**Background**

Field crews in relief, survey and line work need to send small loads to places they can't reach on foot. They want a first-person-view (FPV) quadcopter of the 10-inch class, flown through its own nose camera. Aircraft in this work are damaged and lost often, so they must be cheap to build and quick to repair.

**Goals**

- Carry 2.5 kg under the body.
- Fly 30 minutes unloaded, and 12 minutes with the full payload.
- Give thrust of twice the full take-off weight for 10 seconds.
- Weigh no more than 2.7 kg ready to fly without payload.
- Keep video and control links to 10 km in open country.
- Let the pilot set the camera by hand from level to 40° upward.
- Let crews change the battery without tools, and a broken arm with hex keys only.

**Constraints**

- Travels ready to fly in a case 620 mm square and 150 mm high inside.
- Existing payload carriers bolt on with four M3 screws, 36 mm apart across the aircraft and 140 mm along it.
- Spare propellers in the field are 10 inches in diameter with a 5 mm bore.
- The camera is the standard 19 mm wide type, with M2 threads in its sides.
- Batteries are charged on the crews' six-cell lithium chargers: 25.2 V full, QS8 main plug, seven-pin balance plug at 2.5 mm pitch.
- Dry weather, −10 to 40 °C, dust, and landings on grass and gravel.
- 10,000 aircraft a year.
- Built cost no more than 450 US dollars, battery included.
- We are a drone maker with our own assembly, machining and printing. Regular suppliers do casting, sheet metal, composites, plastic and rubber moulding, extrusion, cutting of soft sheet, springs, wiring and circuit boards.

## Design

**What the pack has to lift**

I start with mass. If the aircraft comes out at 2.4 kg, full take-off is 4.9 kg, or 48 N: 12 N a rotor in hover and 24 N at twice the weight. I put unloaded flight at 370 W. Power goes with mass to the 1.5, so loaded hover takes 370 × (4.9/2.4)^1.5 ≈ 1,080 W.

The chargers fix six cells in series. With 5 Ah 21700 cells, two in parallel give 216 Wh. Even though that pack is 420 g lighter, 80 % of its charge lasts about 11 minutes loaded, which misses the target. Three in parallel give 324 Wh and about 14 minutes, so I take eighteen cells.

Twice the weight takes 1,080 × 2^1.5 ≈ 3,050 W, or 141 A. Three 60 A cells allow 180 A. The firmware holds the pack to 90 A lasting and allows 180 A for 10 s.

The motors drive the propellers directly. A bought 31 × 15 mm stator of 900 rpm/V gives 60/(2π × 900) = 0.0106 N m/A, so 0.35 N m at 33 A and 0.64 N m at 60 A. The propeller takes 0.35 N m at 10,000 rpm. In the burst each shaft needs about 650 W, which is 12,100 rpm and 0.51 N m, or 48 A. Two 6 × 12 × 4 ball bearings carry each shaft. A screw, a washer and an O-ring underneath pass the thrust into the lower one.

**A tall pack between four discs**

Folding arms would pack smaller, but add a joint to every load path. A fixed X with 415 mm between opposite motors leaves 39 mm between discs and measures 547 mm over them, which fits the case.

The payload and the landing need the belly, so the pack goes on top, where the blades turn beside it. Eighteen cells lying in two layers of nine make a block about 195 × 70 mm. Its corners would be 122 mm from the rotor axes, inside the 127 mm blades. Standing upright, three across and six along, they make 66 × 134 mm, and the front corners clear the discs by 9 mm and the front strap by 8 mm. The price is height: 107 mm to the ridge over the leads.

Two hook-and-loop straps hold the pack on a rubber pad, and it unplugs by hand. Nickel-faced copper strips join the cells. The end strips have tabs that take the heavy leads on the bench, so the heat of soldering those leads stays away from the cells. Card insulates the ends, and a shrunk PVC sleeve holds the pack together.

**Boards beside the arm roots**

If the arm roots met in the middle, the boards would have to stand on them, and the pack, over half the mass, would sit at least 7 mm higher. Instead each pair of roots leaves the centre free. The boards stand on the bottom plate, with 17.5 mm between the decks. Heat sink, speed controller, flight controller and sockets reach 15.6 mm, which leaves 1.9 mm.

Between the roots, a bay 43 mm wide holds capacitors. A tunnel 23 × 7 mm lets the battery leads out at the back. At the front it lets in only a little air, since two of the capacitors stand in its way. A U-shaped clamp plate ties each pair of roots over the tunnel.

The speed controller makes an estimated 20 W at 90 A. A sheet thermal pad needs pressure, which the soft board grommets can't give, so I use gap filler that cures in place. At 1.9 mm thick, over 11.3 × 43 mm a side and 6 W/m K, it costs about 6.5 K for 10 W. The sink under it is an aluminium extrusion with three fins a side beyond the board's edges.

**Carbon sheet for the frame**

Stiffness decides the frame material. Phenolic laminate is much cheaper, which counts in an aircraft that is often lost. But at 8 GPa, with 24 N on a 150 mm lever, it lets the motor rise 24 × 150³ / (3 × 8,000 × 400) ≈ 8 mm, before the body's own flexing. The arm's end also slopes by about 0.08 rad, which brings the blades, some 35 mm above the arm, 3 mm nearer the pack. A frame that breaks or loses control in the air can hurt someone below, so I pay for carbon laminate, routed flat: arms 7 mm, bottom plate 2.5, top plate 2. The clamp plates, 3 mm, are phenolic.

At about 50 GPa the motor rises 8 × 8/50 ≈ 1.3 mm, and the blades come 0.5 mm nearer the pack. The 14 × 7 mm shank sees 24 × 122 / 114 ≈ 26 MPa, against roughly 400 MPa.

The body's waist carries two arms' moment, 48 N × 147 mm ≈ 7 N m. The bottom plate alone, 64 × 2.5 mm, would be at about 105 MPa. It would hold, even at three times that beside a screw hole, but each end would turn by 7,000 × 24 / (50,000 × 83) ≈ 0.04 rad and lift the motors some 5 mm, so the top plate must work as a second skin. Eight turned aluminium standoffs join the two.

Separate arms beat a one-piece X because the crew can replace one. Its three root screws come out from below, and the motor stays on its leads. One arm shape, turned over, serves all four corners.

**Moulded, turned and cut pieces**

At 10,000 a year, printing the soft nose and tail mounts would take too much machine time, so both are moulded in TPU. They grip the end standoffs and give in a crash. Propellers are moulded in glass-filled nylon, in two hands. Motor bases and bells are 7075, turned and then milled. Rubber pads and insulating cards are cut on steel-rule dies, and only the nose pad, with its rounded edges, needs a mould. Camera, radios, aerials and plugs are bought.

**Leads and radios**

Three 16 AWG leads run along each arm and cross the clamp plate on a rubber guard. Carbon conducts, so the motors' solder joints, 1.4 mm above the arm, need sealing with varnish, which isn't in the model yet. All power leads are lapped on the speed controller's upper face, away from the metal sink. Two 10 AWG leads run through the rear tunnel, past a tie that takes any pull, and up through a grommet to the QS8 plug behind the pack.

The video antenna stands on a stalk at the tail, with its cap higher than the pack. The control aerial and the satellite receiver with compass sit at the tail's end, as far from the heavy currents as the tail mount reaches. There they are also behind the carbon plates, which shield radio.

**Order of assembly**

Arms and clamp plates go on the bottom plate first, then standoffs, heat sink and finished motors. The speed controller is pressed into its filler and soldered while it lies open. Flight controller, transmitter, nose and tail follow, then the top plate. The pack is built aside and strapped on, and the propellers go on last.

**Check against the brief**

- Payload 2.5 kg: the motors have the torque, and the four M3 nuts are on the 36 × 140 mm pattern. Frame strength under load is to be tested.
- 30 and 12 minutes: estimated at about 42 and 14; to be tested, the 12 also with a pack at −10 °C, which gives less.
- Twice the weight for 10 s: 141 A of 180 A by estimate, but 3,050/18 ≈ 169 A at the 18 V where it lands. That is too close to call; to be tested on a nearly empty pack. The speed controller's copper is sized for 88 A lasting, so the burst needs its own proof.
- Empty mass: 2.4 kg of 2.7 kg by estimate, but not shown; a full sum with leads and board components is still to be made.
- Case: met, 547 × 547 × 128 mm in 620 × 620 × 150 mm.
- 10 km links: to be tested.
- Camera: met, −4.5 to 45° for 0 to 40°.
- Battery without tools: met, with two straps and a plug.
- Arm with hex keys only: met for tools, but the lead tape has to be peeled off and renewed, and on the front left arm the receiver's foam pad too.
- Propeller, camera and charger fits: met, with 10 inches on a 5 mm shaft, 19 mm with M2 screws, and six cells with QS8 and seven pins at 2.5 mm.
- −10 to 40 °C: to be tested. The firmware cuts current when a controller chip passes 100 °C. The heat sink's rise over the air has yet to be worked out.
- Dust and rough landings: to be tested. The belly pad stands 1.35 mm proud of the screw heads, but the motors are open, and with the camera tilted fully up its case comes within 2 mm of the ground, where gravel can strike it. It needs a thicker belly pad or a skid under the nose.
- Cost: not costed. One arm shape, moulded mounts and die-cut pads serve it, but the carbon laminate adds to it. Suppliers' prices at 10,000 a year have to be summed against the 450 dollars.

The weakest point is the body's own flex, which may upset the flight controller: how far the standoffs let the two skins slide past each other is not worked out, and is to be tested. Take-off at 4.9 kg is heavy: where a 4.5 kg limit applies, the payload falls to 2.1 kg, so the buyer has to say which limits apply. The pack's current disturbs the compass, so the firmware subtracts its field from the reading. There is no fuse or protection board, since a trip would drop the aircraft, so the pilot depends on the low-battery warning. Protection against a short is missed: after a crash one could set the pack on fire. Before release its minus lead, which runs back over the cells, needs a fuse at the front terminal that carries the 180 A burst and blows only on a short. Its rating has to be worked out and tested, and so has a body that fits the 6.5 mm between the top card and the ridge of the sleeve. The soft tail mount's stiffness is not worked out, and must be, since it carries the compass.

The model that follows doesn't have this fuse.

design.py (build123d, millimetres) builds the pieces and their assembly, and ends with product, the parts list, where each made piece names the folder of its shop programs. Part 1 of 3:

FILE: design.py
import math

from build123d import *


ON_FLOOR = (Align.CENTER, Align.CENTER, Align.MIN)
HANGING = (Align.CENTER, Align.CENTER, Align.MAX)
SIDES = (-1, 1)

# ---------------------------------------------------------------- frame
WHEELBASE = 415
REACH = WHEELBASE / 2
HEAD_H, BELLY = 1.65, 3  # it lands on its belly, whose pad is thicker than the button heads
BOTTOM_T, ARM_T, CLAMP_T, TOP_T, PAD_T = 2.5, 7, 3, 2, 3
BAY_H = 17.5
DECK = BELLY + BOTTOM_T
ARM_TOP = DECK + ARM_T
CLAMP_TOP = ARM_TOP + CLAMP_T
ROOF = DECK + BAY_H
TOP = ROOF + TOP_T
M3_CLEAR, M2_CLEAR, PRESS_NUT_HOLE = 3.2, 2.2, 4.2
ARM_HALF = 7
ROOT_NEAR, ROOT_STEP, ROOT_FAR = 24, 41, 50
FLARE_X, SHANK_X = 34, 53  # an arm's flank runs straight between these, from its root to its shank
CAPACITOR_BAY, TUNNEL_HALF = 21.5, 11.5  # between the roots: room for the capacitors, and a tunnel for air in front and for the battery leads behind
TIE_YS = (48.5, 59)  # the clamp plate ties two roots together over the tunnel
NUT_SCREWS = [(35, 31), (25, 45.5)]
PAYLOAD_NUT = (18, 70)  # four M3, reached from below
BELLY_PANEL, BELLY_SPINE, HEAD_ROOM = (30, 38), (11, 57), 7.5  # the belly pad's half sizes, and its holes for screw heads
MID_POST, NOSE_POST, TAIL_POST = (16.5, 45.5), (19, -90), (15, 120)
POST_D, POST_THREAD, SLEEVE_R, SLEEVE_BORE = 5, 7.5, 4.2, 4.9  # the soft mounts grip their posts
DRAFT, MOUNT_WALL = 0.6, 2.5
NOSE_END, NOSE_HALF, WING_YS, WING_R, BROW_STEP = -102.5, 13, (-103.5, -91.5), 14, (-113.5, 0.5)  # the wings sweep out from the cheeks to the posts
SHOULDER = [(NOSE_POST[0] + SLEEVE_R, 65, 12), (30.5, 53.5, 5), (31.5, 43.5, 2.5), (41, 36, 4)]  # the bottom plate steps out under each arm
WAIST_HALF, TAIL_END = 32, 140
STACK_PITCH = 30.5  # standard 30.5 board pattern, M3
MOTOR_PCD, SHAFT_RELIEF = 19, 8  # standard motor face: four M3 on a 19 circle
STRAP_W, STRAP_T, STRAP_YS, STRAP_HALF = 20, 1.2, (-59, 28.5), 22
NOSE_PAD, NOSE_PAD_RADII, NOSE_PAD_GROOVE = (25.5, 19, 4.6), (4.5, 1.6), 0.6  # its corners and its edges are round
TIE_W, TIE_T, TIE_HEAD, TIE_STUB, NOSE_TIE_Y = 3.6, 1, (6, 5.5, 4.5), 2.2, -81.5  # cable ties, cut short past the head
PIGTAIL_SLOT, PIGTAIL_SLOT_Y, PIGTAIL_SLOT_R, GROMMET_WALL, GROMMET_LIP = (30, 17), 83, 5, 1.5, 1  # in the top plate; the power socket passes it

# ---------------------------------------------------------------- motor, heights from the base's underside
BASE_D, BASE_T, SHOULDER_D, TUBE_D, STEP_BORE = 30, 4.5, 15.4, 14, 10.4
VENT_W, VENT_ROOT, VENT_R = 9, 8.8, 2.5
BEARING_BORE, BEARING_D, BEARING_W, BEARING_ZS = 6, 12, 4, (3.5, 17.5)  # MR126
BALL_D, BALL_TRACK = 1.6, 4.5
SEAT_D = BEARING_D - 0.01  # a light press: the step and the O-ring's preload locate the rings
PROP_NUT_H = 7.1  # DIN 6926 M5
TUBE_TOP = BEARING_ZS[1] + BEARING_W
STATOR_D, STATOR_H, STATOR_Z, TEETH, TOOTH_W, COIL_END = 31, 15, 8, 12, 2.6, 1.8
POLES, AIR_GAP, MAGNET_H, MAGNET_ARC, MAGNET_PLAY = 14, 0.25, 15.5, 20, 0.05
BELL_D, RING_BORE, RING_Z, RING_H, RING_CHAMFER = 37.5, 34.5, 6.6, 18.6, 0.3
RING_TOP = RING_Z + RING_H
SPIGOT_H, COMB_H, SPIGOT_BORE, RIM_TOP, RIM_BORE, BELL_UNDER = 2, 2, 32, 26.4, 31, 25.4
SPIGOT_D, MAGNET_TOP = RING_BORE + 0.04, RING_TOP - SPIGOT_H  # pressed into the flux ring
COMB_Z = MAGNET_TOP - COMB_H
BOSS_D, PROP_SEAT_D, PROP_SEAT = 10, 15, 28.5
SPOKES, SPOKE_W, WINDOW_RADII, WINDOW_R = 6, 3, (8.5, 15.2), 1.7
COLLAR_D, COLLAR_H, JOURNAL_D, PRESS_D, PILOT_D = 7.6, 1, 5.99, 6.03, 4.95
BELL_Z = TUBE_TOP + COLLAR_H
ORING_SQUEEZED, WASHER_D, WASHER_T = 0.8, 8.5, 0.8
SHAFT_Z, SHAFT_TOP, SHAFT_THREAD_Z, SHAFT_TAP_DEPTH = BEARING_ZS[0] - ORING_SQUEEZED, 46.4, 35.5, 9.5
LEAD_D, LEAD_PITCH, LEAD_START = 2.5, 2.6, (12.5, 2.2)  # 16 AWG
LEAD_LANE_X, LEAD_LANE_SHIFT = 26.2, 7.5  # over the clamp plate: where the leads run along y, and how far off the arm's middle they pass its nuts
GUARD_W, GUARD_T, GUARD_REACH = 9.4, 0.5, 44
TAPE_AT, TAPE_W, SHRINK_AT, SHRINK_L, WRAP_T = 147, 14, 177, 20, 0.3

# ---------------------------------------------------------------- propeller, 10 x 5 inch
BLADES, HUB_D, HUB_H, HUB_BORE, HUB_DRAFT = 3, 21, 10, 5, 0.5  # the bore suits the standard M5 shaft
HUB_POCKET_RADII, HUB_POCKET_DEPTH, HUB_RIB = (4.9, 8.2), 7.5, 2
EDGE_LAND, CAMBER = 0.6, 0.04
BLADE = [  # radius, chord, blade angle, the chord's middle ahead of the axis and above the seat, thickness
    (6, 15.5, 27, 0, 5, 3),
    (17, 20, 27, 0, 5.3, 2.9),
    (28, 25.2, 26.5, 0.3, 6, 2.7),
    (39, 27.8, 25, 0.4, 6.4, 2.5),
    (50, 27.2, 22, 0.3, 6.4, 2.3),
    (61, 25.4, 18.5, 0.2, 6.2, 2.1),
    (72, 23.2, 16, 0.2, 5.9, 1.9),
    (83, 20.8, 14, 0.2, 5.5, 1.7),
    (94, 18.3, 12.5, 0.2, 5.1, 1.5),
    (105, 15.8, 11, 0.2, 4.7, 1.3),
    (116, 13.3, 10, 0.2, 4.3, 1.1),
    (127, 10.8, 9, 0.2, 3.9, 1),
]
TIP_RADII = (7, 2.5)  # leading and trailing corner
ROTORS = {  # bearing of the arm, angle of the first blade, sense of turning seen from above
    "front left": (225, -4, 1),
    "front right": (315, 82, -1),
    "rear right": (45, 81, 1),
    "rear left": (135, 109, -1),
}

# ---------------------------------------------------------------- camera and radios
CAMERA_W, PIVOT_Y, PIVOT_Z, LENS_D, LENS_REACH = 19, -122, 13, 17.4, 19.5  # standard 19 mm micro camera, M2 side screws
CAMERA_BACK, CAMERA_BEVEL, CAMERA_PLAY, BRIDGE_GAP, BRIDGE_END, BROW_BEVEL, LENS_FLUTES = 7, 0.5, 0.1, 0.5, 2.5, 0.9, 28
CHIN_YS, CHIN_IN, CHIN_RISE, SCREW_SEAT = (-111, -120), 2.3, 22, (4.2, 0.8)  # the cheeks' lower edges run in toward the lens
CHEEK_NOTCHES, CHEEK_NOTCH_R = [(-3.4, 7.7), (-5.5, 4)], 0.4  # from the pivot
TILT_RANGE = (-4.5, 45)  # the case meets the bridge at one end, and the barrel the brow's bevel at the other
VTX_Y, VTX_W, VTX_H, VTX_PITCH = 98, 30, 9, 20  # standard 20 pattern, M2
GPS_Y, GPS_W, GPS_GRIP, TRAY_Z, POCKET_H, POCKET_WALL, TRAY_WINDOW = 163, 22, 0.2, 28, 4, 2, 13
AERIAL_Y, AERIAL_Z, AERIAL_L, AERIAL_D, AERIAL_NECK, AERIAL_JAW = 170.5, 22, 64, 3, 2.4, 2
RECEIVER, RECEIVER_R, RECEIVER_ALONG = (14, 11, 6), 2.7, 5.8  # on the front left arm's flank
BUZZER_AT, BUZZER_D, BUZZER_H = (-12.5, -79), 12, 9.5
FOAM, FOAM_T = (11, 10), 1
SMA_AT, SMA_LEAN, SMA_HOLE, SMA_D, SMA_PITCH, SHELF_L = (0, 132, 19.5), 22, 6.5, 6.35, 0.706, 16  # SMA bulkhead, 1/4-36
STALK_D, STALK_Z, STALK_BEND_R, STALK_BEND, STALK_L, CAP_D, CAP_H = 3, 14, 15, 18.5, 87, 14.6, 14

# ---------------------------------------------------------------- boards
BOARD_T, BOARD_HOLE, BOARD_R = 1.6, 4, 3
ESC_SIZE, ESC_TONGUE, FC_SIZE = (60, 44), (18, 59), (38, 38)  # the tongues reach out from under the flight controller, front and rear
THIN_NUT_H, GROMMET_D, GROMMET_SHORT, GROMMET_LONG = 1.5, 6, 1.2, 2.8
SINK_L, SINK_WEB, SINK_LAND_X, SINK_LAND_H = 43, 1.2, 18.7, 2  # the lands lie under the two rows of bridges
FINS, FIN_X, FIN_T, FIN_PITCH, FIN_TOP = 3, 30.8, 1.2, 3.2, 8
ESC_Z = DECK + SINK_WEB + THIN_NUT_H + GROMMET_SHORT
FC_Z = ESC_Z + BOARD_T + 2 * GROMMET_LONG
PHASE_X, PHASE_YS, PHASE_PAD = 27.6, (3.5, 10.5, 17.5), (3.7, 5.8)  # every lead is lapped on a pad of the upper face, and none goes through
POWER_PITCH, POWER_Y, POWER_PAD, POWER_D = 9.2, 24.5, (7.4, 8.2), 5.2  # 10 AWG
FET_X, FET_ROOM = 21.9, (6.8, 5.4, 1.05)
SH_DEPTH, SH_H, PLUG_GRIP = 4.25, 2.9, 0.04  # JST SH, 1 mm pitch
SOCKETS = {  # ways, middle of the mouth, turn from facing the nose, the board's upper face
    "controller": (8, (-4, -21.3), 0, ESC_Z + BOARD_T),
    "esc": (8, (-4, -18.3), 0, FC_Z + BOARD_T),
    "camera": (3, (6.5, -18.3), 0, FC_Z + BOARD_T),
    "buzzer": (2, (-18.3, -8.9), -90, FC_Z + BOARD_T),
    "receiver": (4, (-18.3, -2), -90, FC_Z + BOARD_T),
    "gps": (6, (-18.3, 6.9), -90, FC_Z + BOARD_T),
    "video": (5, (18.3, 7.3), 90, FC_Z + BOARD_T),
}
CAPACITOR_D, CAPACITOR_L, CAPACITOR_PITCH, CAPACITOR_PAD, CAPACITOR_BED = 10, 16.5, 5, (1.8, 2.6), 0.3
CORNER_CAN, NOSE_CAN = (15.6, 22.5, (12.9, 16.9), 20.2), (5.3, 30, (3.3, 7.3), 27.6)  # the can's axis and near end; x of its plus and minus pad, and their y
CAPACITOR_Z = DECK + FOAM_T - CAPACITOR_BED + CAPACITOR_D / 2
INLET_BODY, INLET_SHROUD, INLET_PITCH = (28, 14), (26, 12), 14  # QS8 pattern
INLET_COVER, INLET_H, INLET_DEPTH, POWER_PLUG_H = 12, 27, 13, 23
PIGTAIL_Z, PIGTAIL_SLEEVE_YS, PIGTAIL_TIE_Y, TIE_HOLE = DECK + 3.1, (46, 64), 62, 4.2
PIGTAIL_R, PIGTAIL_HEADINGS = 16, (70, 0, 130)  # from the tunnel it rises through the top plate, runs aft, and curls up to the pack

# ---------------------------------------------------------------- pack, heights from its underside
CELL_D, CELL_H, SERIES, PARALLEL = 21.7, 70.2, 6, 3  # 21700, at the standard's largest diameter
CELL_CAP_D, CELL_GASKET_D, CELL_RING = 9, 15, (20, 11.5, 0.3)
DIVIDER_T, INSULATOR_T, LINK_T, FILM_T = 0.5, 0.5, 0.3, 0.3
CELL_PITCH_X, CELL_PITCH_Y = CELL_D + 0.02, CELL_D + DIVIDER_T
CELL_XS = [(k - (PARALLEL - 1) / 2) * CELL_PITCH_X for k in range(PARALLEL)]
CELL_YS = [(k - (SERIES - 1) / 2) * CELL_PITCH_Y for k in range(SERIES)]
GAP_YS = [(a + b) / 2 for a, b in zip(CELL_YS, CELL_YS[1:])]
BALANCE_TAPS = [(-CELL_PITCH_X / 2, y - 2.2) for y in GAP_YS]
CELL_Z = FILM_T + INSULATOR_T + LINK_T
CELL_TOP = CELL_Z + CELL_H
PACK_W = 2 * (CELL_XS[-1] + CELL_D / 2 + FILM_T)
PACK_L = 2 * (CELL_YS[-1] + CELL_D / 2 + DIVIDER_T + FILM_T)
PACK_H = CELL_TOP + CELL_Z
RIDGE_H, RIDGE_R, RIDGE_ROLL, PACK_CORNER, PACK_EDGE = 6.5, 3, 8, 8, 2
PACK_FRONT = -77.5
PACK_Y, PACK_Z = PACK_FRONT + PACK_L / 2, TOP + PAD_T
OPENING, OPENING_Z = (43, 47), 37
DIVIDER_W, DIVIDER_H, DIVIDER_R, LINK_W, LINK_MARGIN = 47, CELL_H - 2, 2, 56, 7
BALANCE_D, BALANCE_PITCH, BALANCE_AT = 1.2, 2.5, (-20, 63.5, 73)  # JST XH, seven ways
PACK_LEAD_D, PLUS_LEAD_X, MINUS_TAP_X, PLUS_TAP_X = 6.3, 7.2, -6, 14  # 8 AWG
TAB_W, TAB_L, TAB_FOLD, TAB_GAP, PLUS_TAB_X, JOINT_L = 16, 13.5, 9.7, 0.6, 12.5, 8.5  # the fold's axis is measured from the row's middle
POTTING_XS, POTTING_L, POTTING_LIP = (-6, 22), 17, 2
CARD_TOP = CELL_TOP + LINK_T + INSULATOR_T
PACK_LEAD_Z = CARD_TOP + PACK_LEAD_D / 2 + 0.1
BUCKLE_Z, BUCKLE_SPAN, BUCKLE_WIRE, BUCKLE_X = 42.5, 9, 1.6, PACK_W / 2 + 1.5


# ================================================================ sketch helpers
def rounded(corners):
    """The face inside corners given as (x, y, radius)."""
    with BuildSketch(mode=Mode.PRIVATE) as sketch:
        with BuildLine():
            Polyline([c[:2] for c in corners], close=True)
        make_face()
        for x, y, radius in corners:
            if radius:
                fillet(sketch.vertices().sort_by_distance((x, y, 0))[0], radius)
    face = sketch.face()
    return face if face.normal_at().Z > 0 else -face


def both_sides(half):
    """Corners of a shape that is symmetric about x = 0, from those of its right half."""
    return half + [(-x, y, radius) for x, y, radius in reversed(half) if x]


def belt(rolls):
    """The face inside a band drawn taut round circles (x, y, radius), given anticlockwise."""
    spans = []
    for (x0, y0, r0), (x1, y1, r1) in zip(rolls, rolls[1:] + rolls[:1]):
        out = math.atan2(y1 - y0, x1 - x0) - math.acos((r0 - r1) / math.hypot(x1 - x0, y1 - y0))
        normal = Vector(math.cos(out), math.sin(out))
        spans.append((Vector(x0, y0) + normal * r0, Vector(x1, y1) + normal * r1))
    edges = []
    for (a, b), (c, _) in zip(spans, spans[1:] + spans[:1]):
        edges += [Edge.make_line(a, b), Edge.make_tangent_arc(b, b - a, c)]
    return Face(Wire(edges))


def turned(x, y, angle):
    """The point (x, y) turned about the origin."""
    c, s = math.cos(math.radians(angle)), math.sin(math.radians(angle))
    return x * c - y * s, x * s + y * c


def pair(x, y):
    return [(-x, y), (x, y)]


def four(x, y):
    return pair(x, -y) + pair(x, y)


MOTOR_HOLES = [turned(MOTOR_PCD / 2, 0, 45 + 90 * k) for k in range(4)]
STACK_HOLES = four(STACK_PITCH / 2, STACK_PITCH / 2)
VTX_HOLES = [(x, VTX_Y + y) for x, y in four(VTX_PITCH / 2, VTX_PITCH / 2)]
NUT_HOLES, PAYLOAD_HOLES = [spot for screw in NUT_SCREWS for spot in four(*screw)], four(*PAYLOAD_NUT)
TIE_HOLES = pair(POWER_PITCH / 2 + POWER_D / 2 + WRAP_T + TIE_T / 2, PIGTAIL_TIE_Y)
CANS = [(sx, sy, CORNER_CAN) for sx, sy in four(1, 1)] + [(sx, -1, NOSE_CAN) for sx in SIDES]
ROOT_INSIDE = [(TUNNEL_HALF, ROOT_STEP, 2), (CAPACITOR_BAY, ROOT_STEP, 2.5), (CAPACITOR_BAY, ROOT_NEAR, 2), (37, ROOT_NEAR, 4)]
MID_POSTS, END_POSTS = four(*MID_POST), pair(*NOSE_POST) + pair(*TAIL_POST)
FLANK = [(FLARE_X, ROOT_FAR), (SHANK_X, SHANK_X + ARM_HALF * math.sqrt(2))]
NOSE_EDGE = [(NOSE_HALF + NOSE_END - WING_YS[0], NOSE_END, 1), (NOSE_POST[0] + SLEEVE_R, WING_YS[1], 3)]
TAIL_EDGE = [(TAIL_POST[0] + 5, TAIL_POST[1] - 8, 10), (TAIL_POST[0] + 5, TAIL_POST[1] + SLEEVE_R, 4)]


# ================================================================ frame
def make_arm():
    """Along +x from the aircraft's centre. The left and right arm of a pair are one piece, turned over."""
    tip = [(REACH - 36, ARM_HALF, 60), (REACH - 17, 9, 20), (REACH - 8, 13.8, 5), (REACH - 0.5, 9, 4), (REACH + 7.5, 13.4, 5)]
    root = [(*FLANK[1], 40), (*FLANK[0], 12), (TUNNEL_HALF, ROOT_FAR, 2), *ROOT_INSIDE, (*FLANK[1][::-1], 80)]
    corners = [(x, -y, r) for x, y, r in tip] + [(REACH + 22.5, 0, 1.5)] + tip[::-1] + [(*turned(x, y, -45), r) for x, y, r in root]
    with BuildPart() as arm:
        with BuildSketch():
            add(rounded(corners))
        extrude(amount=ARM_T)
        with Locations([(REACH + x, y) for x, y in MOTOR_HOLES] + [turned(x, y, -45) for x, y in (*NUT_SCREWS, MID_POST)]):
            Hole(M3_CLEAR / 2)
        with Locations((REACH, 0)):
            Hole(SHAFT_RELIEF / 2)
    return arm.part


def make_bottom_plate():
    """The waist is wider than the speed controller, and leaves the heat sink's fins in the open air."""
    rear = [(41, 29, 4), *SHOULDER[::-1], (SHOULDER[0][0], 85, 10), TAIL_EDGE[0], (TAIL_POST[0] + 5, TAIL_END, 6)]
    waist = [(41, -29, 4), (WAIST_HALF, -22, 8), (WAIST_HALF, 22, 8)]
    with BuildPart() as plate:
        with BuildSketch():
            add(rounded(both_sides(NOSE_EDGE + [(x, -y, radius) for x, y, radius in SHOULDER] + waist + rear)))
            with Locations((0, -74), (0, VTX_Y)):  # lightening and cooling; the waist carries the arms' moment and stays whole
                RectangleRounded(13, 18, 3, mode=Mode.SUBTRACT)
        extrude(amount=BOTTOM_T)
        with Locations(NUT_HOLES + MID_POSTS + END_POSTS + STACK_HOLES):
            Hole(M3_CLEAR / 2)
        with Locations(VTX_HOLES):
            Hole(M2_CLEAR / 2)
        with Locations(PAYLOAD_HOLES):
            Hole(PRESS_NUT_HOLE / 2)
        with Locations(TIE_HOLES):
            Hole(TIE_HOLE / 2)
    return plate.part


def make_belly_pad():
    """It keeps a payload from slipping, and takes the landing when there is none."""
    (panel_x, panel_y), (spine_x, spine_y) = BELLY_PANEL, BELLY_SPINE
    quarter = [(panel_x, panel_y, 6), (spine_x, panel_y, 3), (spine_x, spine_y, 5)]
    with BuildPart() as pad:
        with BuildSketch():
            add(rounded(both_sides([(x, -y, radius) for x, y, radius in reversed(quarter)] + quarter)))
        extrude(amount=BELLY)
        with Locations(STACK_HOLES):
            Hole(HEAD_ROOM / 2)
    return pad.part


def make_clamp_plate():
    with BuildPart() as plate:
        with BuildSketch():
            add(rounded(both_sides([(TUNNEL_HALF, TIE_YS[0], 2.5), *ROOT_INSIDE, (40.5, 33, 4), (29, ROOT_FAR + 1, 4), (TUNNEL_HALF, TIE_YS[1], 8)])))
        extrude(amount=CLAMP_T)
        with Locations([spot for screw in NUT_SCREWS for spot in pair(*screw)]):
            Hole(PRESS_NUT_HOLE / 2)
        with Locations(pair(*MID_POST)):
            Hole(M3_CLEAR / 2)
    return plate.part


def make_edge_guard():
    with BuildPart() as guard:
        with BuildSketch():
            with BuildLine():
                FilletPolyline((LEAD_LANE_X, ROOT_NEAR - 1), (LEAD_LANE_X, LEAD_LANE_X + LEAD_LANE_SHIFT), (GUARD_REACH - LEAD_LANE_SHIFT, GUARD_REACH), radius=GUARD_W)
            trace(line_width=GUARD_W)
        extrude(amount=GUARD_T / 2, both=True)
    return guard.part


def make_top_plate():
    half = STRAP_HALF + 2
    notches = []  # they keep the straps in place
    for y in STRAP_YS:
        near, far = y - STRAP_W / 2 - 1, y + STRAP_W / 2 + 1
        notches += [(half, near - 3, 2), (STRAP_HALF, near, 2), (STRAP_HALF, far, 2), (half, far + 3, 2)]
    with BuildPart() as plate:
        with BuildSketch():
            add(rounded(both_sides(NOSE_EDGE + notches + [(half, VTX_Y, 10)] + TAIL_EDGE)))
            with Locations([spot for y in (-62, -22, 14) for spot in pair(9, y)]):  # lightening, and the way to the boot button
                RectangleRounded(10, 26, 3, mode=Mode.SUBTRACT)
            with Locations((0, PIGTAIL_SLOT_Y)):
                RectangleRounded(*PIGTAIL_SLOT, PIGTAIL_SLOT_R, mode=Mode.SUBTRACT)
        extrude(amount=TOP_T)
        with Locations(MID_POSTS + END_POSTS):
            Hole(M3_CLEAR / 2)
    return plate.part


def standoff(length):
    """Drilled through and tapped M3 from both ends."""
    with BuildPart() as post:
        Cylinder(POST_D / 2, length, align=ON_FLOOR)
        chamfer(post.edges().filter_by(GeomType.CIRCLE), 0.3)
        Hole(1.25)
        with Locations(Location((0, 0, length)), Location((0, 0, 0), (180, 0, 0))):
            Hole(1.5, POST_THREAD)
    return post.part


def make_long_standoff():
    return standoff(BAY_H)


def make_short_standoff():
    return standoff(ROOF - CLAMP_TOP)


def make_grip_pad():
    half, front, rear = STRAP_HALF - 1, PACK_FRONT + PACK_EDGE, PACK_FRONT + PACK_L - PACK_EDGE
    notches = []  # room for the screw heads
    for y in (-MID_POST[1], MID_POST[1]):
        near, far, deep = y - HEAD_ROOM / 2, y + HEAD_ROOM / 2, MID_POST[0] - HEAD_ROOM / 2
        notches += [(half, near, 1.5), (deep, near, 3), (deep, far, 3), (half, far, 1.5)]
    with BuildPart() as pad:
        with BuildSketch():
            add(rounded(both_sides([(half, front, 3), *notches, (half, rear, 3)])))
            with Locations((0, -12)):
                RectangleRounded(16, 76, 5, mode=Mode.SUBTRACT)
        extrude(amount=PAD_T)
    return pad.part


def make_nose_pad():
    """A rubber block on the top plate, against which the pack's nose stands. Its tie lies in a shallow groove."""
    (width, length, high), (corner, edge) = NOSE_PAD, NOSE_PAD_RADII
    with BuildPart() as pad:
        with BuildSketch():
            with Locations((0, PACK_FRONT - length / 2)):
                RectangleRounded(width, length, corner)
        extrude(amount=high)
        fillet(pad.faces().filter_by(Axis.Z).edges(), edge)
        with BuildSketch(Plane.YZ):
            with Locations((NOSE_TIE_Y, high - NOSE_PAD_GROOVE)):
                RectangleRounded(TIE_W + 0.8, high, 0.4, align=(Align.CENTER, Align.MIN))
        extrude(amount=width, both=True, mode=Mode.SUBTRACT)
    return pad.part


def cable_tie(rolls, head):
    """A tie drawn taut round circles (x, z, radius). Its head stands at (x, z), and the cut tail comes up through it."""
    with BuildPart() as tie:
        with BuildSketch(Plane.XZ):
            add(belt([(x, z, radius + TIE_T) for x, z, radius in rolls]))
            add(belt(rolls), mode=Mode.SUBTRACT)
        extrude(amount=TIE_W / 2, both=True)
        with BuildSketch(Plane.XZ):
            with Locations(head):
                RectangleRounded(TIE_HEAD[0], TIE_HEAD[2], 0.7, align=(Align.CENTER, Align.MIN))
        extrude(amount=TIE_HEAD[1] / 2, both=True)
        with Locations((head[0] + TIE_T / 2, 0, head[1] + TIE_HEAD[2])):
            Box(3 * TIE_T, TIE_W + 0.4, 1.2, align=HANGING, mode=Mode.SUBTRACT)
        with Locations((head[0] + 1.3 * TIE_T, 0, head[1] + TIE_HEAD[2] / 2)):
            Box(TIE_T, TIE_W, TIE_HEAD[2] / 2 + TIE_STUB, align=ON_FLOOR)
    return tie.part


def make_nose_tie():
    """Round the top plate and the nose pad; its head sits on the plate's right edge."""
    side, edge = NOSE_POST[0] + SLEEVE_R + 0.6, NOSE_PAD_RADII[1]
    crown = TOP + NOSE_PAD[2] - NOSE_PAD_GROOVE - edge
    return cable_tie(both_sides([(side, ROOF, 0.02), (side, TOP, 0.02), (NOSE_PAD[0] / 2 - edge, crown + 0.3, edge - 0.3)]), (side - 1, TOP + 0.6))


def make_pigtail_tie():
    """Through the bottom plate and round the sleeve: it keeps a pull on the pigtail off the solder."""
    x, radius = POWER_PITCH / 2, POWER_D / 2 + WRAP_T + 0.05
    return cable_tie(both_sides([(x + radius - 0.5, BELLY, 0.02), (x, PIGTAIL_Z, radius)]), (x - 1, PIGTAIL_Z + radius + 0.2))


def make_pigtail_sleeve():
    """Shrunk over both leads where they pass under the clamp plate."""
    with BuildPart() as sleeve:
        with BuildSketch(Plane.XZ.offset(-PIGTAIL_SLEEVE_YS[0])):
            SlotCenterToCenter(POWER_PITCH, POWER_D + 2 * WRAP_T + 0.1)
            SlotCenterToCenter(POWER_PITCH, POWER_D + 0.1, mode=Mode.SUBTRACT)
        extrude(amount=PIGTAIL_SLEEVE_YS[0] - PIGTAIL_SLEEVE_YS[1])
    return sleeve.part


def make_pigtail_grommet():
    """The plate's groove starts at z = 0."""
    def outline(grow):
        return RectangleRounded(*[size + 2 * grow for size in PIGTAIL_SLOT], PIGTAIL_SLOT_R + grow)

    with BuildPart() as grommet:
        with BuildSketch(Plane.XY.offset(-GROMMET_LIP), Plane.XY.offset(TOP_T)):
            outline(GROMMET_WALL)
        extrude(amount=GROMMET_LIP)
        with BuildSketch():
            outline(0)
        extrude(amount=TOP_T)
        with BuildSketch():
            outline(-GROMMET_WALL)
        extrude(amount=TOP_T + GROMMET_LIP, both=True, mode=Mode.SUBTRACT)
    return grommet.part


CHEEK_FRONT = [(PIVOT_Y + y, PIVOT_Z - DECK + z, radius) for y, z, radius in ((0, 12.5, 2), (-4, 7, 4), (-7, 1, 0.5), (-5, -4.5, 2))]


def make_camera_mount():
    """Two cheeks under a stepped bridge; their wings sweep out to sleeves for the nose standoffs. It is open below and behind. The sleeves stand on z = 0."""
    (step_y, step), pivot, inner, wing = BROW_STEP, PIVOT_Z - DECK, (CAMERA_W + CAMERA_PLAY) / 2, NOSE_POST[0] - SLEEVE_R
    brow, back, face, high, ahead = PIVOT_Y + BRIDGE_END, NOSE_POST[1] + SLEEVE_R, NOSE_END - 0.3, BAY_H + MOUNT_WALL, PIVOT_Y - 12
    side = [(back + 1, 0, 0), (back + 1, BAY_H, 0), (face, BAY_H, 0), (face, high, 0), *CHEEK_FRONT, (CHIN_YS[1], -BOTTOM_T, 3), (face, -BOTTOM_T, 0), (face, 0, 0)]
    plan = [(NOSE_HALF, ahead, 0), (NOSE_HALF, WING_YS[0], WING_R), NOSE_EDGE[1], (NOSE_POST[0] + SLEEVE_R, back, SLEEVE_R)]
    room = [(inner, ahead - 1, 0), (inner, WING_YS[0] + 1.5, WING_R - 4), (wing, WING_YS[1] - 4, 3), (wing, back + 2, 0)]
    with BuildPart() as mount:
        with BuildSketch(Plane.XY.offset(BAY_H)) as outside:
            add(rounded(both_sides(plan)))
        extrude(amount=MOUNT_WALL)
        extrude(outside.sketch, amount=BAY_H + BOTTOM_T, dir=(0, 0, -1), taper=DRAFT)
        with BuildSketch(Plane.YZ):
            add(rounded(side))
            with Locations([(PIVOT_Y + y, pivot + z) for y, z in CHEEK_NOTCHES]):
                Circle(CHEEK_NOTCH_R, mode=Mode.SUBTRACT)
        extrude(amount=30, both=True, mode=Mode.INTERSECT)
        with BuildSketch(Plane.XY.offset(pivot + CAMERA_W / 2 + BRIDGE_GAP)):
            add(rounded(both_sides(room)))
        extrude(amount=BAY_H + BOTTOM_T + 1, dir=(0, 0, -1), taper=-DRAFT, mode=Mode.SUBTRACT)
        with BuildSketch(Plane.YZ):  # the bridge ends at the brow, and steps down toward it
            Polygon((ahead, BAY_H), (brow + BROW_BEVEL, BAY_H), (brow, BAY_H + BROW_BEVEL), (brow, high - step), (step_y, high - step), (step_y, high), (ahead, high), align=None)
        extrude(amount=inner, both=True, mode=Mode.SUBTRACT)
        for hand in SIDES:
            lower_edge = Vector(-hand * CHIN_IN, CHIN_YS[1] - CHIN_YS[0], 0)
            outward = Vector(0, -1, math.tan(math.radians(CHIN_RISE))).cross(lower_edge) * hand
            with BuildSketch(Plane((hand * NOSE_HALF, CHIN_YS[0], -BOTTOM_T), x_dir=lower_edge, z_dir=outward)):
                Rectangle(2 * lower_edge.length, CAMERA_W, align=(Align.MIN, Align.CENTER))
            extrude(amount=MOUNT_WALL + 1, mode=Mode.SUBTRACT)
        with Locations(pair(*NOSE_POST)):
            Hole(SLEEVE_BORE / 2)
        with Locations([Location((hand * NOSE_HALF, PIVOT_Y, pivot), (0, hand * 90, 0)) for hand in SIDES]):
            CounterBoreHole(M2_CLEAR / 2, SCREW_SEAT[0] / 2, SCREW_SEAT[1], NOSE_HALF)
    return mount.part


SHELF = Location((0, SMA_AT[1], SMA_AT[2] - DECK), (-SMA_LEAN, 0, 0))
POCKET_YS = (GPS_Y - GPS_W / 2 - POCKET_WALL, GPS_Y + GPS_W / 2 + POCKET_WALL)
SHELF_ENDS = [tuple((SHELF * Location((0, side * SHELF_L / 2, z))).position)[1:] for side, z in zip(SIDES, (-MOUNT_WALL, 0))]
TAIL_PARTING = [(TAIL_POST[1], SHELF_ENDS[0][1]), *SHELF_ENDS, *[(y, TRAY_Z - DECK - MOUNT_WALL / 2) for y in (POCKET_YS[0] - 1, POCKET_YS[1] + 1)]]


def make_antenna_mount():
    """Two sleeves for the tail standoffs, and two ribs that lie on the bottom plate's tail. Between the ribs are a leaning shelf for the SMA socket and a pocket
    for the satellite module; the control aerial snaps into them from below. The ribs are thickest on the parting. It stands on z = 0."""
    (front, rear), tray, aerial, half, level = POCKET_YS, TRAY_Z - DECK, AERIAL_Z - DECK, GPS_W / 2, TAIL_PARTING[0][1]
    rim, lean = tray + POCKET_H, TRAY_Z * math.tan(math.radians(DRAFT))
    with BuildPart() as mount:
        for y, z in TAIL_PARTING:
            with BuildSketch(Plane.XZ.offset(-y)):
                with Locations((half + MOUNT_WALL / 2, z)):
                    Polygon(*[(side * (MOUNT_WALL / 2 - abs(k) * lean), side * k * TRAY_Z) for side in (1, -1) for k in (-1, 0, 1)], align=None)
        loft(ruled=True)
        mirror(about=Plane.YZ)
        with BuildSketch(Plane.YZ):
            add(rounded([(TAIL_POST[1], 0, 0), (TAIL_END, 0, 0), (rear - 0.2, aerial - AERIAL_D / 2 - AERIAL_JAW, 1.5), (rear, tray - MOUNT_WALL, 0), (rear, rim, 0),
                         (front, rim, 0), (TAIL_POST[1] + SLEEVE_R + 1, BAY_H, 0), (TAIL_POST[1], BAY_H, 0)]))
            with Locations((AERIAL_Y, aerial)):
                Circle(AERIAL_D / 2, mode=Mode.SUBTRACT)
                Trapezoid(AERIAL_NECK + 1.2, 2 * AERIAL_D, 84, align=(Align.CENTER, Align.MAX), mode=Mode.SUBTRACT)
        extrude(amount=GPS_W, both=True, mode=Mode.INTERSECT)
        with BuildSketch(Plane(SHELF)):
            Rectangle(GPS_W + MOUNT_WALL, SHELF_L)
            Circle(SMA_HOLE / 2, mode=Mode.SUBTRACT)
        extrude(amount=-MOUNT_WALL)
        with Locations((0, GPS_Y, rim)):
            Box(GPS_W + MOUNT_WALL, rear - front, POCKET_H + MOUNT_WALL, align=HANGING)
            Box(GPS_W - GPS_GRIP, GPS_W - GPS_GRIP, POCKET_H, align=HANGING, mode=Mode.SUBTRACT)
            Hole(TRAY_WINDOW / 2, POCKET_H + MOUNT_WALL)
        with Locations((0, front, rim)):  # the way for the module's lead
            Box(TRAY_WINDOW / 2, GPS_W / 2, POCKET_H, align=HANGING, mode=Mode.SUBTRACT)
        with BuildSketch(Plane.XY.offset(level)) as sleeves:
            with Locations(pair(*TAIL_POST)):
                Circle(SLEEVE_R)
        extrude(amount=BAY_H - level, taper=DRAFT)
        extrude(sleeves.sketch, amount=level, dir=(0, 0, -1), taper=DRAFT)
        with Locations(pair(*TAIL_POST)):
            Hole(SLEEVE_BORE / 2)
    return mount.part


# ================================================================ motor: every piece but the bearings and the O-ring has its origin in the base's underside
def base_vents():
    """Four openings between the screw lugs; the leads leave through the one on -x."""
    with BuildSketch(mode=Mode.PRIVATE) as vents:
        with PolarLocations(VENT_ROOT, 4):
            RectangleRounded(12, VENT_W, VENT_R, align=(Align.MIN, Align.CENTER))
    return vents.sketch


def make_motor_base():
    lower, upper = BEARING_ZS[0] + BEARING_W, BEARING_ZS[1]
    seat, step, tube = SEAT_D / 2, STEP_BORE / 2, TUBE_D / 2
    with BuildPart() as base:
        with BuildSketch(Plane.XZ):
            add(rounded([(x, z, 0) for x, z in [
                (seat + 0.3, 0), (BASE_D / 2 - 0.4, 0), (BASE_D / 2, 0.4), (BASE_D / 2, BASE_T - 1), (BASE_D / 2 - 1, BASE_T), (SHOULDER_D / 2, BASE_T),
                (SHOULDER_D / 2, STATOR_Z), (tube, STATOR_Z), (tube, TUBE_TOP - 0.3), (tube - 0.3, TUBE_TOP), (seat + 0.3, TUBE_TOP),
                (seat, TUBE_TOP - 0.3), (seat, upper), (step, upper), (step, lower), (seat, lower), (seat, 0.3)]]))
        revolve(axis=Axis.Z)
        extrude(base_vents(), amount=BASE_T, mode=Mode.SUBTRACT)
        with Locations(MOTOR_HOLES):
            Cylinder(1.5, BASE_T, align=ON_FLOOR, mode=Mode.SUBTRACT)
    return base.part


def bell_windows():
    inner, outer = WINDOW_RADII
    with BuildSketch(mode=Mode.PRIVATE) as windows:
        Circle(outer)
        Circle(inner, mode=Mode.SUBTRACT)
        with PolarLocations(0, SPOKES, 180 / SPOKES):
            Rectangle(BELL_D / 2, SPOKE_W, align=(Align.MIN, Align.CENTER), mode=Mode.SUBTRACT)
        fillet(windows.vertices(), WINDOW_R)
    return windows.sketch


BELL_TOP_FACE = [(PROP_SEAT_D / 2, PROP_SEAT), (PROP_SEAT_D / 2 + 0.5, PROP_SEAT - 0.5), (RIM_BORE / 2, RIM_TOP), (BELL_D / 2 - 0.5, RIM_TOP), (BELL_D / 2, RIM_TOP - 0.5)]


def magnet_seat():
    """A gap in the bell's comb, on +x. Its flanks stand clear of the magnet's sides, and it runs out past the spigot both ways."""
    flank = [turned(radius, MAGNET_PLAY, MAGNET_ARC / 2) for radius in (SPIGOT_BORE / 2 - 2, SPIGOT_D / 2 + 2)]
    return [(x, -y, 0) for x, y in flank] + [(x, y, 0) for x, y in reversed(flank)]


def make_bell():
    """The spigot ends in a comb, whose teeth space the magnets while their glue sets."""
    bore = BEARING_BORE / 2
    with BuildPart() as bell:
        with BuildSketch(Plane.XZ):
            add(rounded([(x, z, 0) for x, z in [
                (bore, PROP_SEAT), *BELL_TOP_FACE, (BELL_D / 2, RING_TOP), (SPIGOT_D / 2, RING_TOP), (SPIGOT_D / 2, COMB_Z), (SPIGOT_BORE / 2, COMB_Z),
                (SPIGOT_BORE / 2, BELL_UNDER), (BOSS_D / 2, BELL_UNDER), (BOSS_D / 2, BELL_Z), (bore + 0.3, BELL_Z), (bore, BELL_Z + 0.3)]]))
        revolve(axis=Axis.Z)
        extrude(bell_windows(), amount=PROP_SEAT, mode=Mode.SUBTRACT)
        with BuildSketch(Plane.XY.offset(COMB_Z)):
            with PolarLocations(0, POLES):
                add(rounded(magnet_seat()))
        extrude(amount=COMB_H, mode=Mode.SUBTRACT)
    return bell.part


def make_flux_ring():
    """The bore has a lead-in at each end: above for the bell, below for the magnets. The rim under the magnets takes the balancing putty."""
    with BuildPart() as ring:
        with Locations((0, 0, RING_Z)):
            Cylinder(BELL_D / 2, RING_H, align=ON_FLOOR)
        Hole(RING_BORE / 2)
        lower, upper = (rims.sort_by(SortBy.RADIUS) for rims in ring.edges().filter_by(GeomType.CIRCLE).group_by(Axis.Z))
        chamfer([*lower, upper[0]], RING_CHAMFER)
    return ring.part


def make_shaft():
    """The collar bears on the upper bearing, and the propeller nut draws the bell down on it."""
    shoulder = PROP_SEAT - 0.3
    with BuildPart() as shaft:
        with BuildSketch(Plane.XZ):
            add(rounded([(x, z, 0) for x, z in [
                (0, SHAFT_Z), (JOURNAL_D / 2 - 0.2, SHAFT_Z), (JOURNAL_D / 2, SHAFT_Z + 0.2), (JOURNAL_D / 2, TUBE_TOP), (COLLAR_D / 2, TUBE_TOP),
                (COLLAR_D / 2, BELL_Z), (PRESS_D / 2, BELL_Z), (PRESS_D / 2, shoulder - 0.5), (PRESS_D / 2 - 0.2, shoulder), (PILOT_D / 2, shoulder),
                (PILOT_D / 2, SHAFT_THREAD_Z - 0.5), (2.5, SHAFT_THREAD_Z), (2.5, SHAFT_TOP - 0.6), (1.9, SHAFT_TOP), (0, SHAFT_TOP)]]))
        revolve(axis=Axis.Z)
        with Locations((0, 0, SHAFT_Z)):
            Cylinder(1.5, SHAFT_TAP_DEPTH - 2, align=ON_FLOOR, mode=Mode.SUBTRACT)
            Cylinder(1.25, SHAFT_TAP_DEPTH, align=ON_FLOOR, mode=Mode.SUBTRACT)
    return shaft.part


def ring(outside, bore, high, z=0):
    with BuildPart() as piece:
        with Locations((0, 0, z)):
            Cylinder(outside / 2, high, align=ON_FLOOR)
            Cylinder(bore / 2, high, align=ON_FLOOR, mode=Mode.SUBTRACT)
    return piece.part


def make_retaining_washer():
    return ring(WASHER_D, M3_CLEAR, WASHER_T, SHAFT_Z - WASHER_T)


def make_stator_core():
    with BuildPart() as core:
        with BuildSketch(Plane.XY.offset(STATOR_Z)):
            Circle(STATOR_D / 2)
            Circle(STATOR_D / 2 - 0.9, mode=Mode.SUBTRACT)
            with PolarLocations(STATOR_D / 2, TEETH, 180 / TEETH):
                Rectangle(4, 1.8, mode=Mode.SUBTRACT)
            with PolarLocations(0, TEETH):
                Rectangle(STATOR_D / 2 - 0.5, TOOTH_W, align=(Align.MIN, Align.CENTER))
            Circle(TUBE_D / 2 + 1.8)
            Circle(TUBE_D / 2 + 0.02, mode=Mode.SUBTRACT)
        extrude(amount=STATOR_H)
    return core.part


def make_stator_winding():
    """Twelve coils, the ring of their links, and the three ends to which the leads are soldered."""
    middle, links = STATOR_Z + STATOR_H / 2, STATOR_Z - COIL_END - 0.5
    with BuildPart() as coil:
        for radius, width in ((9.2, 4.4), (14.1, 6.8)):
            with BuildSketch(Plane.YZ.offset(radius)):
                with Locations((0, middle)):
                    RectangleRounded(width, STATOR_H + 2 * COIL_END, 1.9)
        loft()
        with Locations((0, 0, middle)):
            Box(STATOR_D, TOOTH_W, STATOR_H, mode=Mode.SUBTRACT)
    with BuildPart() as winding:
        with PolarLocations(0, TEETH):
            add(coil.part)
        add(ring(2 * LEAD_START[0], 2 * LEAD_START[0] - 2.4, 1.2, links))
        with Locations([(0.9 - LEAD_START[0], k * LEAD_PITCH, LEAD_START[1] - 0.8) for k in (-1, 0, 1)]):
            Cylinder(0.8, links + 0.4 - LEAD_START[1] + 0.8, align=ON_FLOOR)
    return winding.part


def make_magnet():
    inner, outer = STATOR_D / 2 + AIR_GAP, RING_BORE / 2 - 0.03
    with BuildPart() as magnet:
        with BuildSketch(Plane.XZ.rotated((0, 0, -MAGNET_ARC / 2))):
            with Locations((inner, MAGNET_TOP)):
                Rectangle(outer - inner, MAGNET_H, align=(Align.MIN, Align.MAX))
        revolve(axis=Axis.Z, revolution_arc=MAGNET_ARC)
    return magnet.part


def make_bearing_inner():
    with BuildPart() as inner:
        add(ring(8.2, BEARING_BORE, BEARING_W))
        with Locations((0, 0, BEARING_W / 2)):
            Torus(BALL_TRACK, BALL_D / 2 + 0.01, mode=Mode.SUBTRACT)
    return inner.part


def make_bearing_outer():
    with BuildPart() as outer:
        add(ring(BEARING_D, 10.2, BEARING_W))
        for z in (0.2, BEARING_W - 0.5):
            add(ring(10.2, 8.3, 0.3, z))
        with Locations((0, 0, BEARING_W / 2)):
            Torus(BALL_TRACK, BALL_D / 2)
    return outer.part


def make_o_ring(bore, cord):
    with BuildPart() as o_ring:
        Torus((bore + cord) / 2, cord / 2)
    return o_ring.part


# ================================================================ propeller
def blade_line(row, hand, side):
    """Bezier points, leading edge first, of a section's upper face (side 1), lower face (-1) or camber line (0)."""
    radius, chord, angle, ahead, above, thick = row
    run, rise = turned(chord, 0, angle)
    swell = (thick - EDGE_LAND) / 2
    return [Vector(radius, hand * (ahead + run * (0.5 - k / 3)), above + rise * (0.5 - k / 3) + arch * CAMBER * chord + side * (EDGE_LAND / 2 + full * swell))
            for k, (arch, full) in enumerate(((0, 0), (4 / 3, 2), (4 / 3, 0.5), (0, 0)))]


def blade_section(row, hand):
    upper, lower = blade_line(row, hand, 1), blade_line(row, hand, -1)[::-1]
    return Face(Wire([Edge.make_bezier(*upper), Edge.make_line(upper[-1], lower[0]), Edge.make_bezier(*lower), Edge.make_line(lower[-1], upper[0])]))


def propeller(hand):
    with BuildPart() as blade:
        loft([blade_section(row, hand) for row in BLADE])
        with BuildSketch():
            tip, half = BLADE[-1][0] - 0.1, BLADE[-1][1] / 2
            add(rounded([(0, hand * 30, 0), (0, -hand * 30, 0), (tip - 40, -hand * (half + 11), 0), (tip, -hand * (half - 0.8), TIP_RADII[1]),
                         (tip, hand * (half - 0.6), TIP_RADII[0]), (tip - 40, hand * (half + 11), 0)]))
        extrude(amount=2 * HUB_H, both=True, mode=Mode.INTERSECT)
    with BuildPart() as prop:
        with BuildSketch():
            Circle(HUB_D / 2)
        extrude(amount=HUB_H, taper=HUB_DRAFT)
        with PolarLocations(0, BLADES):
            add(blade.part)
        with BuildSketch() as pockets:
            Circle(HUB_POCKET_RADII[1])
            Circle(HUB_POCKET_RADII[0], mode=Mode.SUBTRACT)
            with PolarLocations(0, 2 * BLADES):
                Rectangle(HUB_D / 2, HUB_RIB, align=(Align.MIN, Align.CENTER), mode=Mode.SUBTRACT)
            fillet(pockets.vertices(), 0.6)
        extrude(amount=HUB_POCKET_DEPTH, taper=1, mode=Mode.SUBTRACT)
        Hole(HUB_BORE / 2)
    return prop.part

def make_propeller_anticlockwise():
    return propeller(1)


def make_propeller_clockwise():
    return propeller(-1)


def make_propeller_nut():
    """DIN 6926 M5 flange nut with a nylon insert."""
    with BuildPart() as nut:
        Cone(5.9, 4.2, 1.5, align=ON_FLOOR)
        with BuildSketch():
            RegularPolygon(4, 6, major_radius=False)
        extrude(amount=4.4)
        Cylinder(3.85, PROP_NUT_H, align=ON_FLOOR)
        fillet(nut.edges().sort_by(Axis.Z)[-1], 0.9)
        Hole(2.5)
    return nut.part


# ================================================================ lead wraps, along the arm from its upper face
def make_lead_sleeve():
    with BuildPart() as sleeve:
        with BuildSketch(Plane.YZ):
            SlotCenterToCenter(2 * LEAD_PITCH, LEAD_D + 2 * WRAP_T + 0.1)
            SlotCenterToCenter(2 * LEAD_PITCH, LEAD_D + 0.1, mode=Mode.SUBTRACT)
        extrude(amount=SHRINK_L / 2, both=True)
    return sleeve.part


def make_lead_tape():
    lead, edge = LEAD_D / 2 + 0.1, 0.02
    rolls = [(ARM_HALF, -ARM_T, edge), (ARM_HALF, 0, edge), (LEAD_PITCH, lead, lead), (-LEAD_PITCH, lead, lead), (-ARM_HALF, 0, edge), (-ARM_HALF, -ARM_T, edge)]
    with BuildPart() as tape:
        with BuildSketch(Plane.YZ):
            add(belt([(x, z, r + WRAP_T) for x, z, r in rolls]))
            add(belt(rolls), mode=Mode.SUBTRACT)
        extrude(amount=TAPE_W / 2, both=True)
    return tape.part


# ================================================================ pack
def pack_body(inset):
    """The shape that the sleeve shrinks to. The ridge covers the lead from the front terminal and rolls down ahead of it; a bump at the rear covers the plus lead."""
    half = PACK_W / 2 - inset
    with BuildPart() as body:
        with BuildSketch():
            RectangleRounded(2 * half, PACK_L - 2 * inset, PACK_CORNER - inset)
        extrude(amount=PACK_H + RIDGE_H)
        with BuildSketch(Plane.XZ):
            eaves = PACK_H - inset - RIDGE_H
            add(rounded(both_sides([(PACK_W, inset, 0), (PACK_W, eaves, 0), (0, PACK_H + RIDGE_H - inset, RIDGE_R - inset)])))
        extrude(amount=PACK_L, both=True, mode=Mode.INTERSECT)
        walls = body.faces().filter_by(lambda face: abs(face.normal_at().Z) < 0.01)
        fillet([edge for edge in walls.edges() if abs(edge.tangent_at(0.5).Z) < 0.9], PACK_EDGE - inset)
        with BuildSketch(Plane.YZ):
            front, top = inset - PACK_L / 2, PACK_H + RIDGE_H - inset
            add(rounded([(front - 0.01, 0, 0), (PACK_L, 0, 0), (PACK_L, top, 0), (front - 0.01, top, RIDGE_ROLL - inset)]))
        extrude(amount=PACK_W, both=True, mode=Mode.INTERSECT)
        with BuildSketch(Plane.XY.offset(PACK_LEAD_Z)):
            radius = PACK_H + RIDGE_H - PACK_LEAD_Z - inset
            add(rounded([(PLUS_LEAD_X, PACK_L / 2 - POTTING_L + inset, 0), (PLUS_LEAD_X + radius, PACK_L / 2 - POTTING_L + inset, radius - 0.5),
                         (PLUS_LEAD_X + radius, PACK_L / 2 - PACK_EDGE, 0), (PLUS_LEAD_X, PACK_L / 2 - PACK_EDGE, 0)]))
        revolve(axis=Axis((PLUS_LEAD_X, 0, PACK_LEAD_Z), (0, 1, 0)))
    return body.part


def make_pack_sleeve():
    with BuildPart() as sleeve:
        add(pack_body(0))
        add(pack_body(FILM_T), mode=Mode.SUBTRACT)
        with BuildSketch(Plane.XZ):
            low, high = OPENING_Z - OPENING[1] / 2, OPENING_Z + OPENING[1] / 2
            add(rounded(both_sides([(OPENING[0] / 2, low, 9), (OPENING[0] / 2, high, 3)])))
        extrude(amount=PACK_L, both=True, mode=Mode.SUBTRACT)
        with Locations((0, PACK_L / 2, CELL_TOP)):  # the leads' way out
            Box(2 * POTTING_XS[1] + 1, 2 * PACK_EDGE + 2, RIDGE_H + 2, align=ON_FLOOR, mode=Mode.SUBTRACT)
    return sleeve.part


def make_cell():
    """The positive cap is on top, in its gasket; the crimped shoulder outside that belongs to the negative can."""
    with BuildPart() as cell:
        Cylinder(CELL_D / 2, CELL_H - CELL_RING[2], align=ON_FLOOR)
        chamfer(cell.edges().filter_by(GeomType.CIRCLE), 0.8)
        with Locations((0, 0, CELL_H)):
            Hole(CELL_GASKET_D / 2, 1.2)
        Cylinder(CELL_CAP_D / 2, CELL_H, align=ON_FLOOR)
    return cell.part


def make_cell_ring():
    """It covers the whole of the cell's shoulder, and keeps the link off it."""
    return ring(*CELL_RING, CELL_H - CELL_RING[2])


def make_divider():
    """Between the series groups; the same card covers both ends of the pack."""
    with BuildPart() as card:
        with BuildSketch():
            RectangleRounded(DIVIDER_W, DIVIDER_H, DIVIDER_R)
        extrude(amount=DIVIDER_T)
    return card.part


def make_cell_link():  # nickel-clad copper strip
    with BuildPart() as link:
        with BuildSketch():
            RectangleRounded(LINK_W, CELL_PITCH_Y + 2 * LINK_MARGIN, 5)
            with GridLocations(CELL_PITCH_X, CELL_PITCH_Y, PARALLEL, 2):  # slits that send the weld current through the cell's end
                SlotOverall(7, 1, mode=Mode.SUBTRACT)
        extrude(amount=LINK_T)
    return link.part


def terminal_blank(tab_x, end, reach):
    """The flat strip for the front (-1) or rear (1) end of the string, with a tab that reaches so far out from the row's middle."""
    with BuildPart() as strip:
        with BuildSketch():
            RectangleRounded(LINK_W, 2 * LINK_MARGIN, 5)
            with Locations((tab_x, end * (LINK_MARGIN + reach) / 2)):
                Rectangle(TAB_W, reach - LINK_MARGIN)
            with GridLocations(CELL_PITCH_X, 0, PARALLEL, 1):
                SlotOverall(7, 1, mode=Mode.SUBTRACT)
        extrude(amount=LINK_T)
    return strip.part


def terminal(tab_x, end):
    """The tab is bent up and takes its leads on the bench, away from the cells. The strip is then welded to three cells, and the tab is folded down over the top insulator."""
    low, high = LINK_T / 2, 1.5 * LINK_T + TAB_GAP
    with BuildPart() as strip:
        add(terminal_blank(tab_x, end, TAB_FOLD))
        with BuildSketch(Plane.YZ.offset(tab_x)):
            with BuildLine():
                TangentArc((end * TAB_FOLD, low), (end * TAB_FOLD, high), tangent=(end, 0))
                Line((end * TAB_FOLD, high), (end * (TAB_FOLD - TAB_L), high))
            trace(line_width=LINK_T)
        extrude(amount=TAB_W / 2, both=True)
    return strip.part


def make_pack_terminal():
    return terminal(0, -1)


def make_plus_terminal():
    """Its tab lies to one side, clear of the minus lead."""
    return terminal(PLUS_TAB_X, 1)


def insulator(openings):
    with BuildPart() as card:
        with BuildSketch():
            RectangleRounded(PACK_W - 2 * PACK_EDGE, PACK_L - 2 * PACK_EDGE, PACK_CORNER - PACK_EDGE)
            for x, y, width, length in openings:
                with Locations((x, y)):
                    RectangleRounded(width, length, 1.5, mode=Mode.SUBTRACT)
        extrude(amount=INSULATOR_T)
    return card.part


def make_bottom_insulator():
    return insulator([])


def make_top_insulator():
    """With openings where the balance leads reach the links, between the cells. The card is whole under the tabs and the main leads."""
    return insulator([(x, y + 1, 8, 10) for x, y in BALANCE_TAPS])


def make_lead_potting():
    """It covers the plus tab and its fold, and holds both main leads by their jackets where they leave the pack."""
    (left, right), edge = POTTING_XS, PACK_L / 2 - PACK_EDGE
    with BuildPart() as potting:
        with Locations((left, edge, CARD_TOP)):
            Box(right - left, POTTING_L - PACK_EDGE, RIDGE_H, align=(Align.MIN, Align.MAX, Align.MIN))
        add(pack_body(FILM_T), mode=Mode.INTERSECT)
        extrude(potting.faces().sort_by(Axis.Y)[-1], amount=PACK_EDGE + POTTING_LIP)
        with Locations((left, edge, CELL_TOP)):  # it runs down over the card's edge
            Box(right - left, PACK_EDGE + POTTING_LIP, CARD_TOP - CELL_TOP, align=Align.MIN)
        with Locations((PLUS_TAB_X, CELL_YS[-1] + TAB_FOLD - TAB_L, CELL_TOP)):
            Box(TAB_W, TAB_L + LINK_T + TAB_GAP / 2, 2 * LINK_T + TAB_GAP, align=(Align.CENTER, Align.MIN, Align.MIN), mode=Mode.SUBTRACT)
        for x, z, diameter, start in ((0, PACK_LEAD_Z, PACK_LEAD_D, 0), (PLUS_LEAD_X, PACK_LEAD_Z, PACK_LEAD_D, CELL_YS[-1] - 1),
                                      (PLUS_TAP_X, CARD_TOP + BALANCE_D, BALANCE_D, CELL_YS[-1])):
            with Locations(Location((x, start, z), (-90, 0, 0))):
                Cylinder(diameter / 2 + 0.15, PACK_L, align=ON_FLOOR, mode=Mode.SUBTRACT)
    return potting.part


def make_strap():
    side, low = PACK_W / 2 - PACK_EDGE, PACK_Z + PACK_EDGE
    inside = [(STRAP_HALF, ROOF, 0.02), (side, low, PACK_EDGE), (side, PACK_Z + PACK_H - PACK_EDGE + 0.35, PACK_EDGE), (0, PACK_Z + PACK_H + RIDGE_H - RIDGE_R - 0.05, RIDGE_R)]
    outside = [(x, z, r + lap) for (x, z, r), lap in zip(inside, (STRAP_T, 1.6, 1.6, 1.6))]
    outside[2:2] = [(side - 8.4, BUCKLE_Z + 4, 14), (side - 14.4, PACK_Z + PACK_H - 22, 20)]
    with BuildPart() as strap:
        with BuildSketch(Plane.XZ):
            add(belt(both_sides(outside)))
            add(belt(both_sides(inside)), mode=Mode.SUBTRACT)
            with Locations([(BUCKLE_X, BUCKLE_Z + side * BUCKLE_SPAN / 2) for side in SIDES]):
                Circle(BUCKLE_WIRE / 2 + 0.05, mode=Mode.SUBTRACT)
        extrude(amount=STRAP_W / 2, both=True)
    return strap.part


def make_buckle():
    with BuildPart() as buckle:
        with BuildSketch(Plane.YZ, mode=Mode.PRIVATE) as loop:
            RectangleRounded(STRAP_W + 3.4, BUCKLE_SPAN, 1.5)
        path = loop.sketch.wire()
        with BuildSketch(Plane(path @ 0, z_dir=path % 0)):
            Circle(BUCKLE_WIRE / 2)
        sweep(path=path)
    return buckle.part


def make_power_socket():
    """From the end of the cover over its solder cups."""
    with BuildPart() as socket:
        for sizes, height in ((INLET_BODY, INLET_COVER), (INLET_SHROUD, INLET_H)):
            with BuildSketch():
                RectangleRounded(*sizes, 4)
            extrude(amount=height)
        extrude(Plane.XY.offset(INLET_H - INLET_DEPTH) * power_key(), amount=INLET_DEPTH, mode=Mode.SUBTRACT)
    return socket.part


def power_key(grip=0):
    """The plug's nose, bevelled at one end so that it fits one way only."""
    x, y = INLET_SHROUD[0] / 2 - 1, (INLET_SHROUD[1] + grip) / 2 - 1
    return rounded([(-x + 3, -y, 0), (x, -y, 3), (x, y, 3), (-x + 3, y, 0), (-x, y - 3, 0), (-x, -y + 3, 0)])


def make_power_plug():
    """With the cover over its solder cups."""
    with BuildPart() as plug:
        with BuildSketch():
            RectangleRounded(*INLET_BODY, 4)
        extrude(amount=POWER_PLUG_H)
        extrude(power_key(PLUG_GRIP), amount=INLET_DEPTH - 0.5, dir=(0, 0, -1))
    return plug.part


def make_balance_plug():
    with BuildPart() as plug:
        Box((SERIES + 1) * BALANCE_PITCH + 2.3, 4, 7.5, align=HANGING)
        with Locations([(x, 2.4, 0) for x in (-7.5, 7.5)]):
            Box(1, 0.8, 7.5, align=HANGING)
    return plug.part


# ================================================================ boards and bought electronics
def bare_board(outline):
    with BuildPart() as board:
        with BuildSketch():
            add(outline)
        extrude(amount=BOARD_T)
        with Locations(STACK_HOLES):
            Hole(BOARD_HOLE / 2)
    return board.part


def make_speed_controller():
    (x, y), (tongue, end) = [[size / 2 for size in sizes] for sizes in (ESC_SIZE, ESC_TONGUE)]
    return bare_board(rounded(both_sides([(tongue, -end, 1), (tongue, -y, 1), (x, -y, BOARD_R), (x, y, BOARD_R), (tongue, y, 1), (tongue, end, 1)])))


def make_flight_controller():
    x, y = (size / 2 for size in FC_SIZE)
    return bare_board(rounded(both_sides([(x, -y, BOARD_R), (x, y, BOARD_R)])))
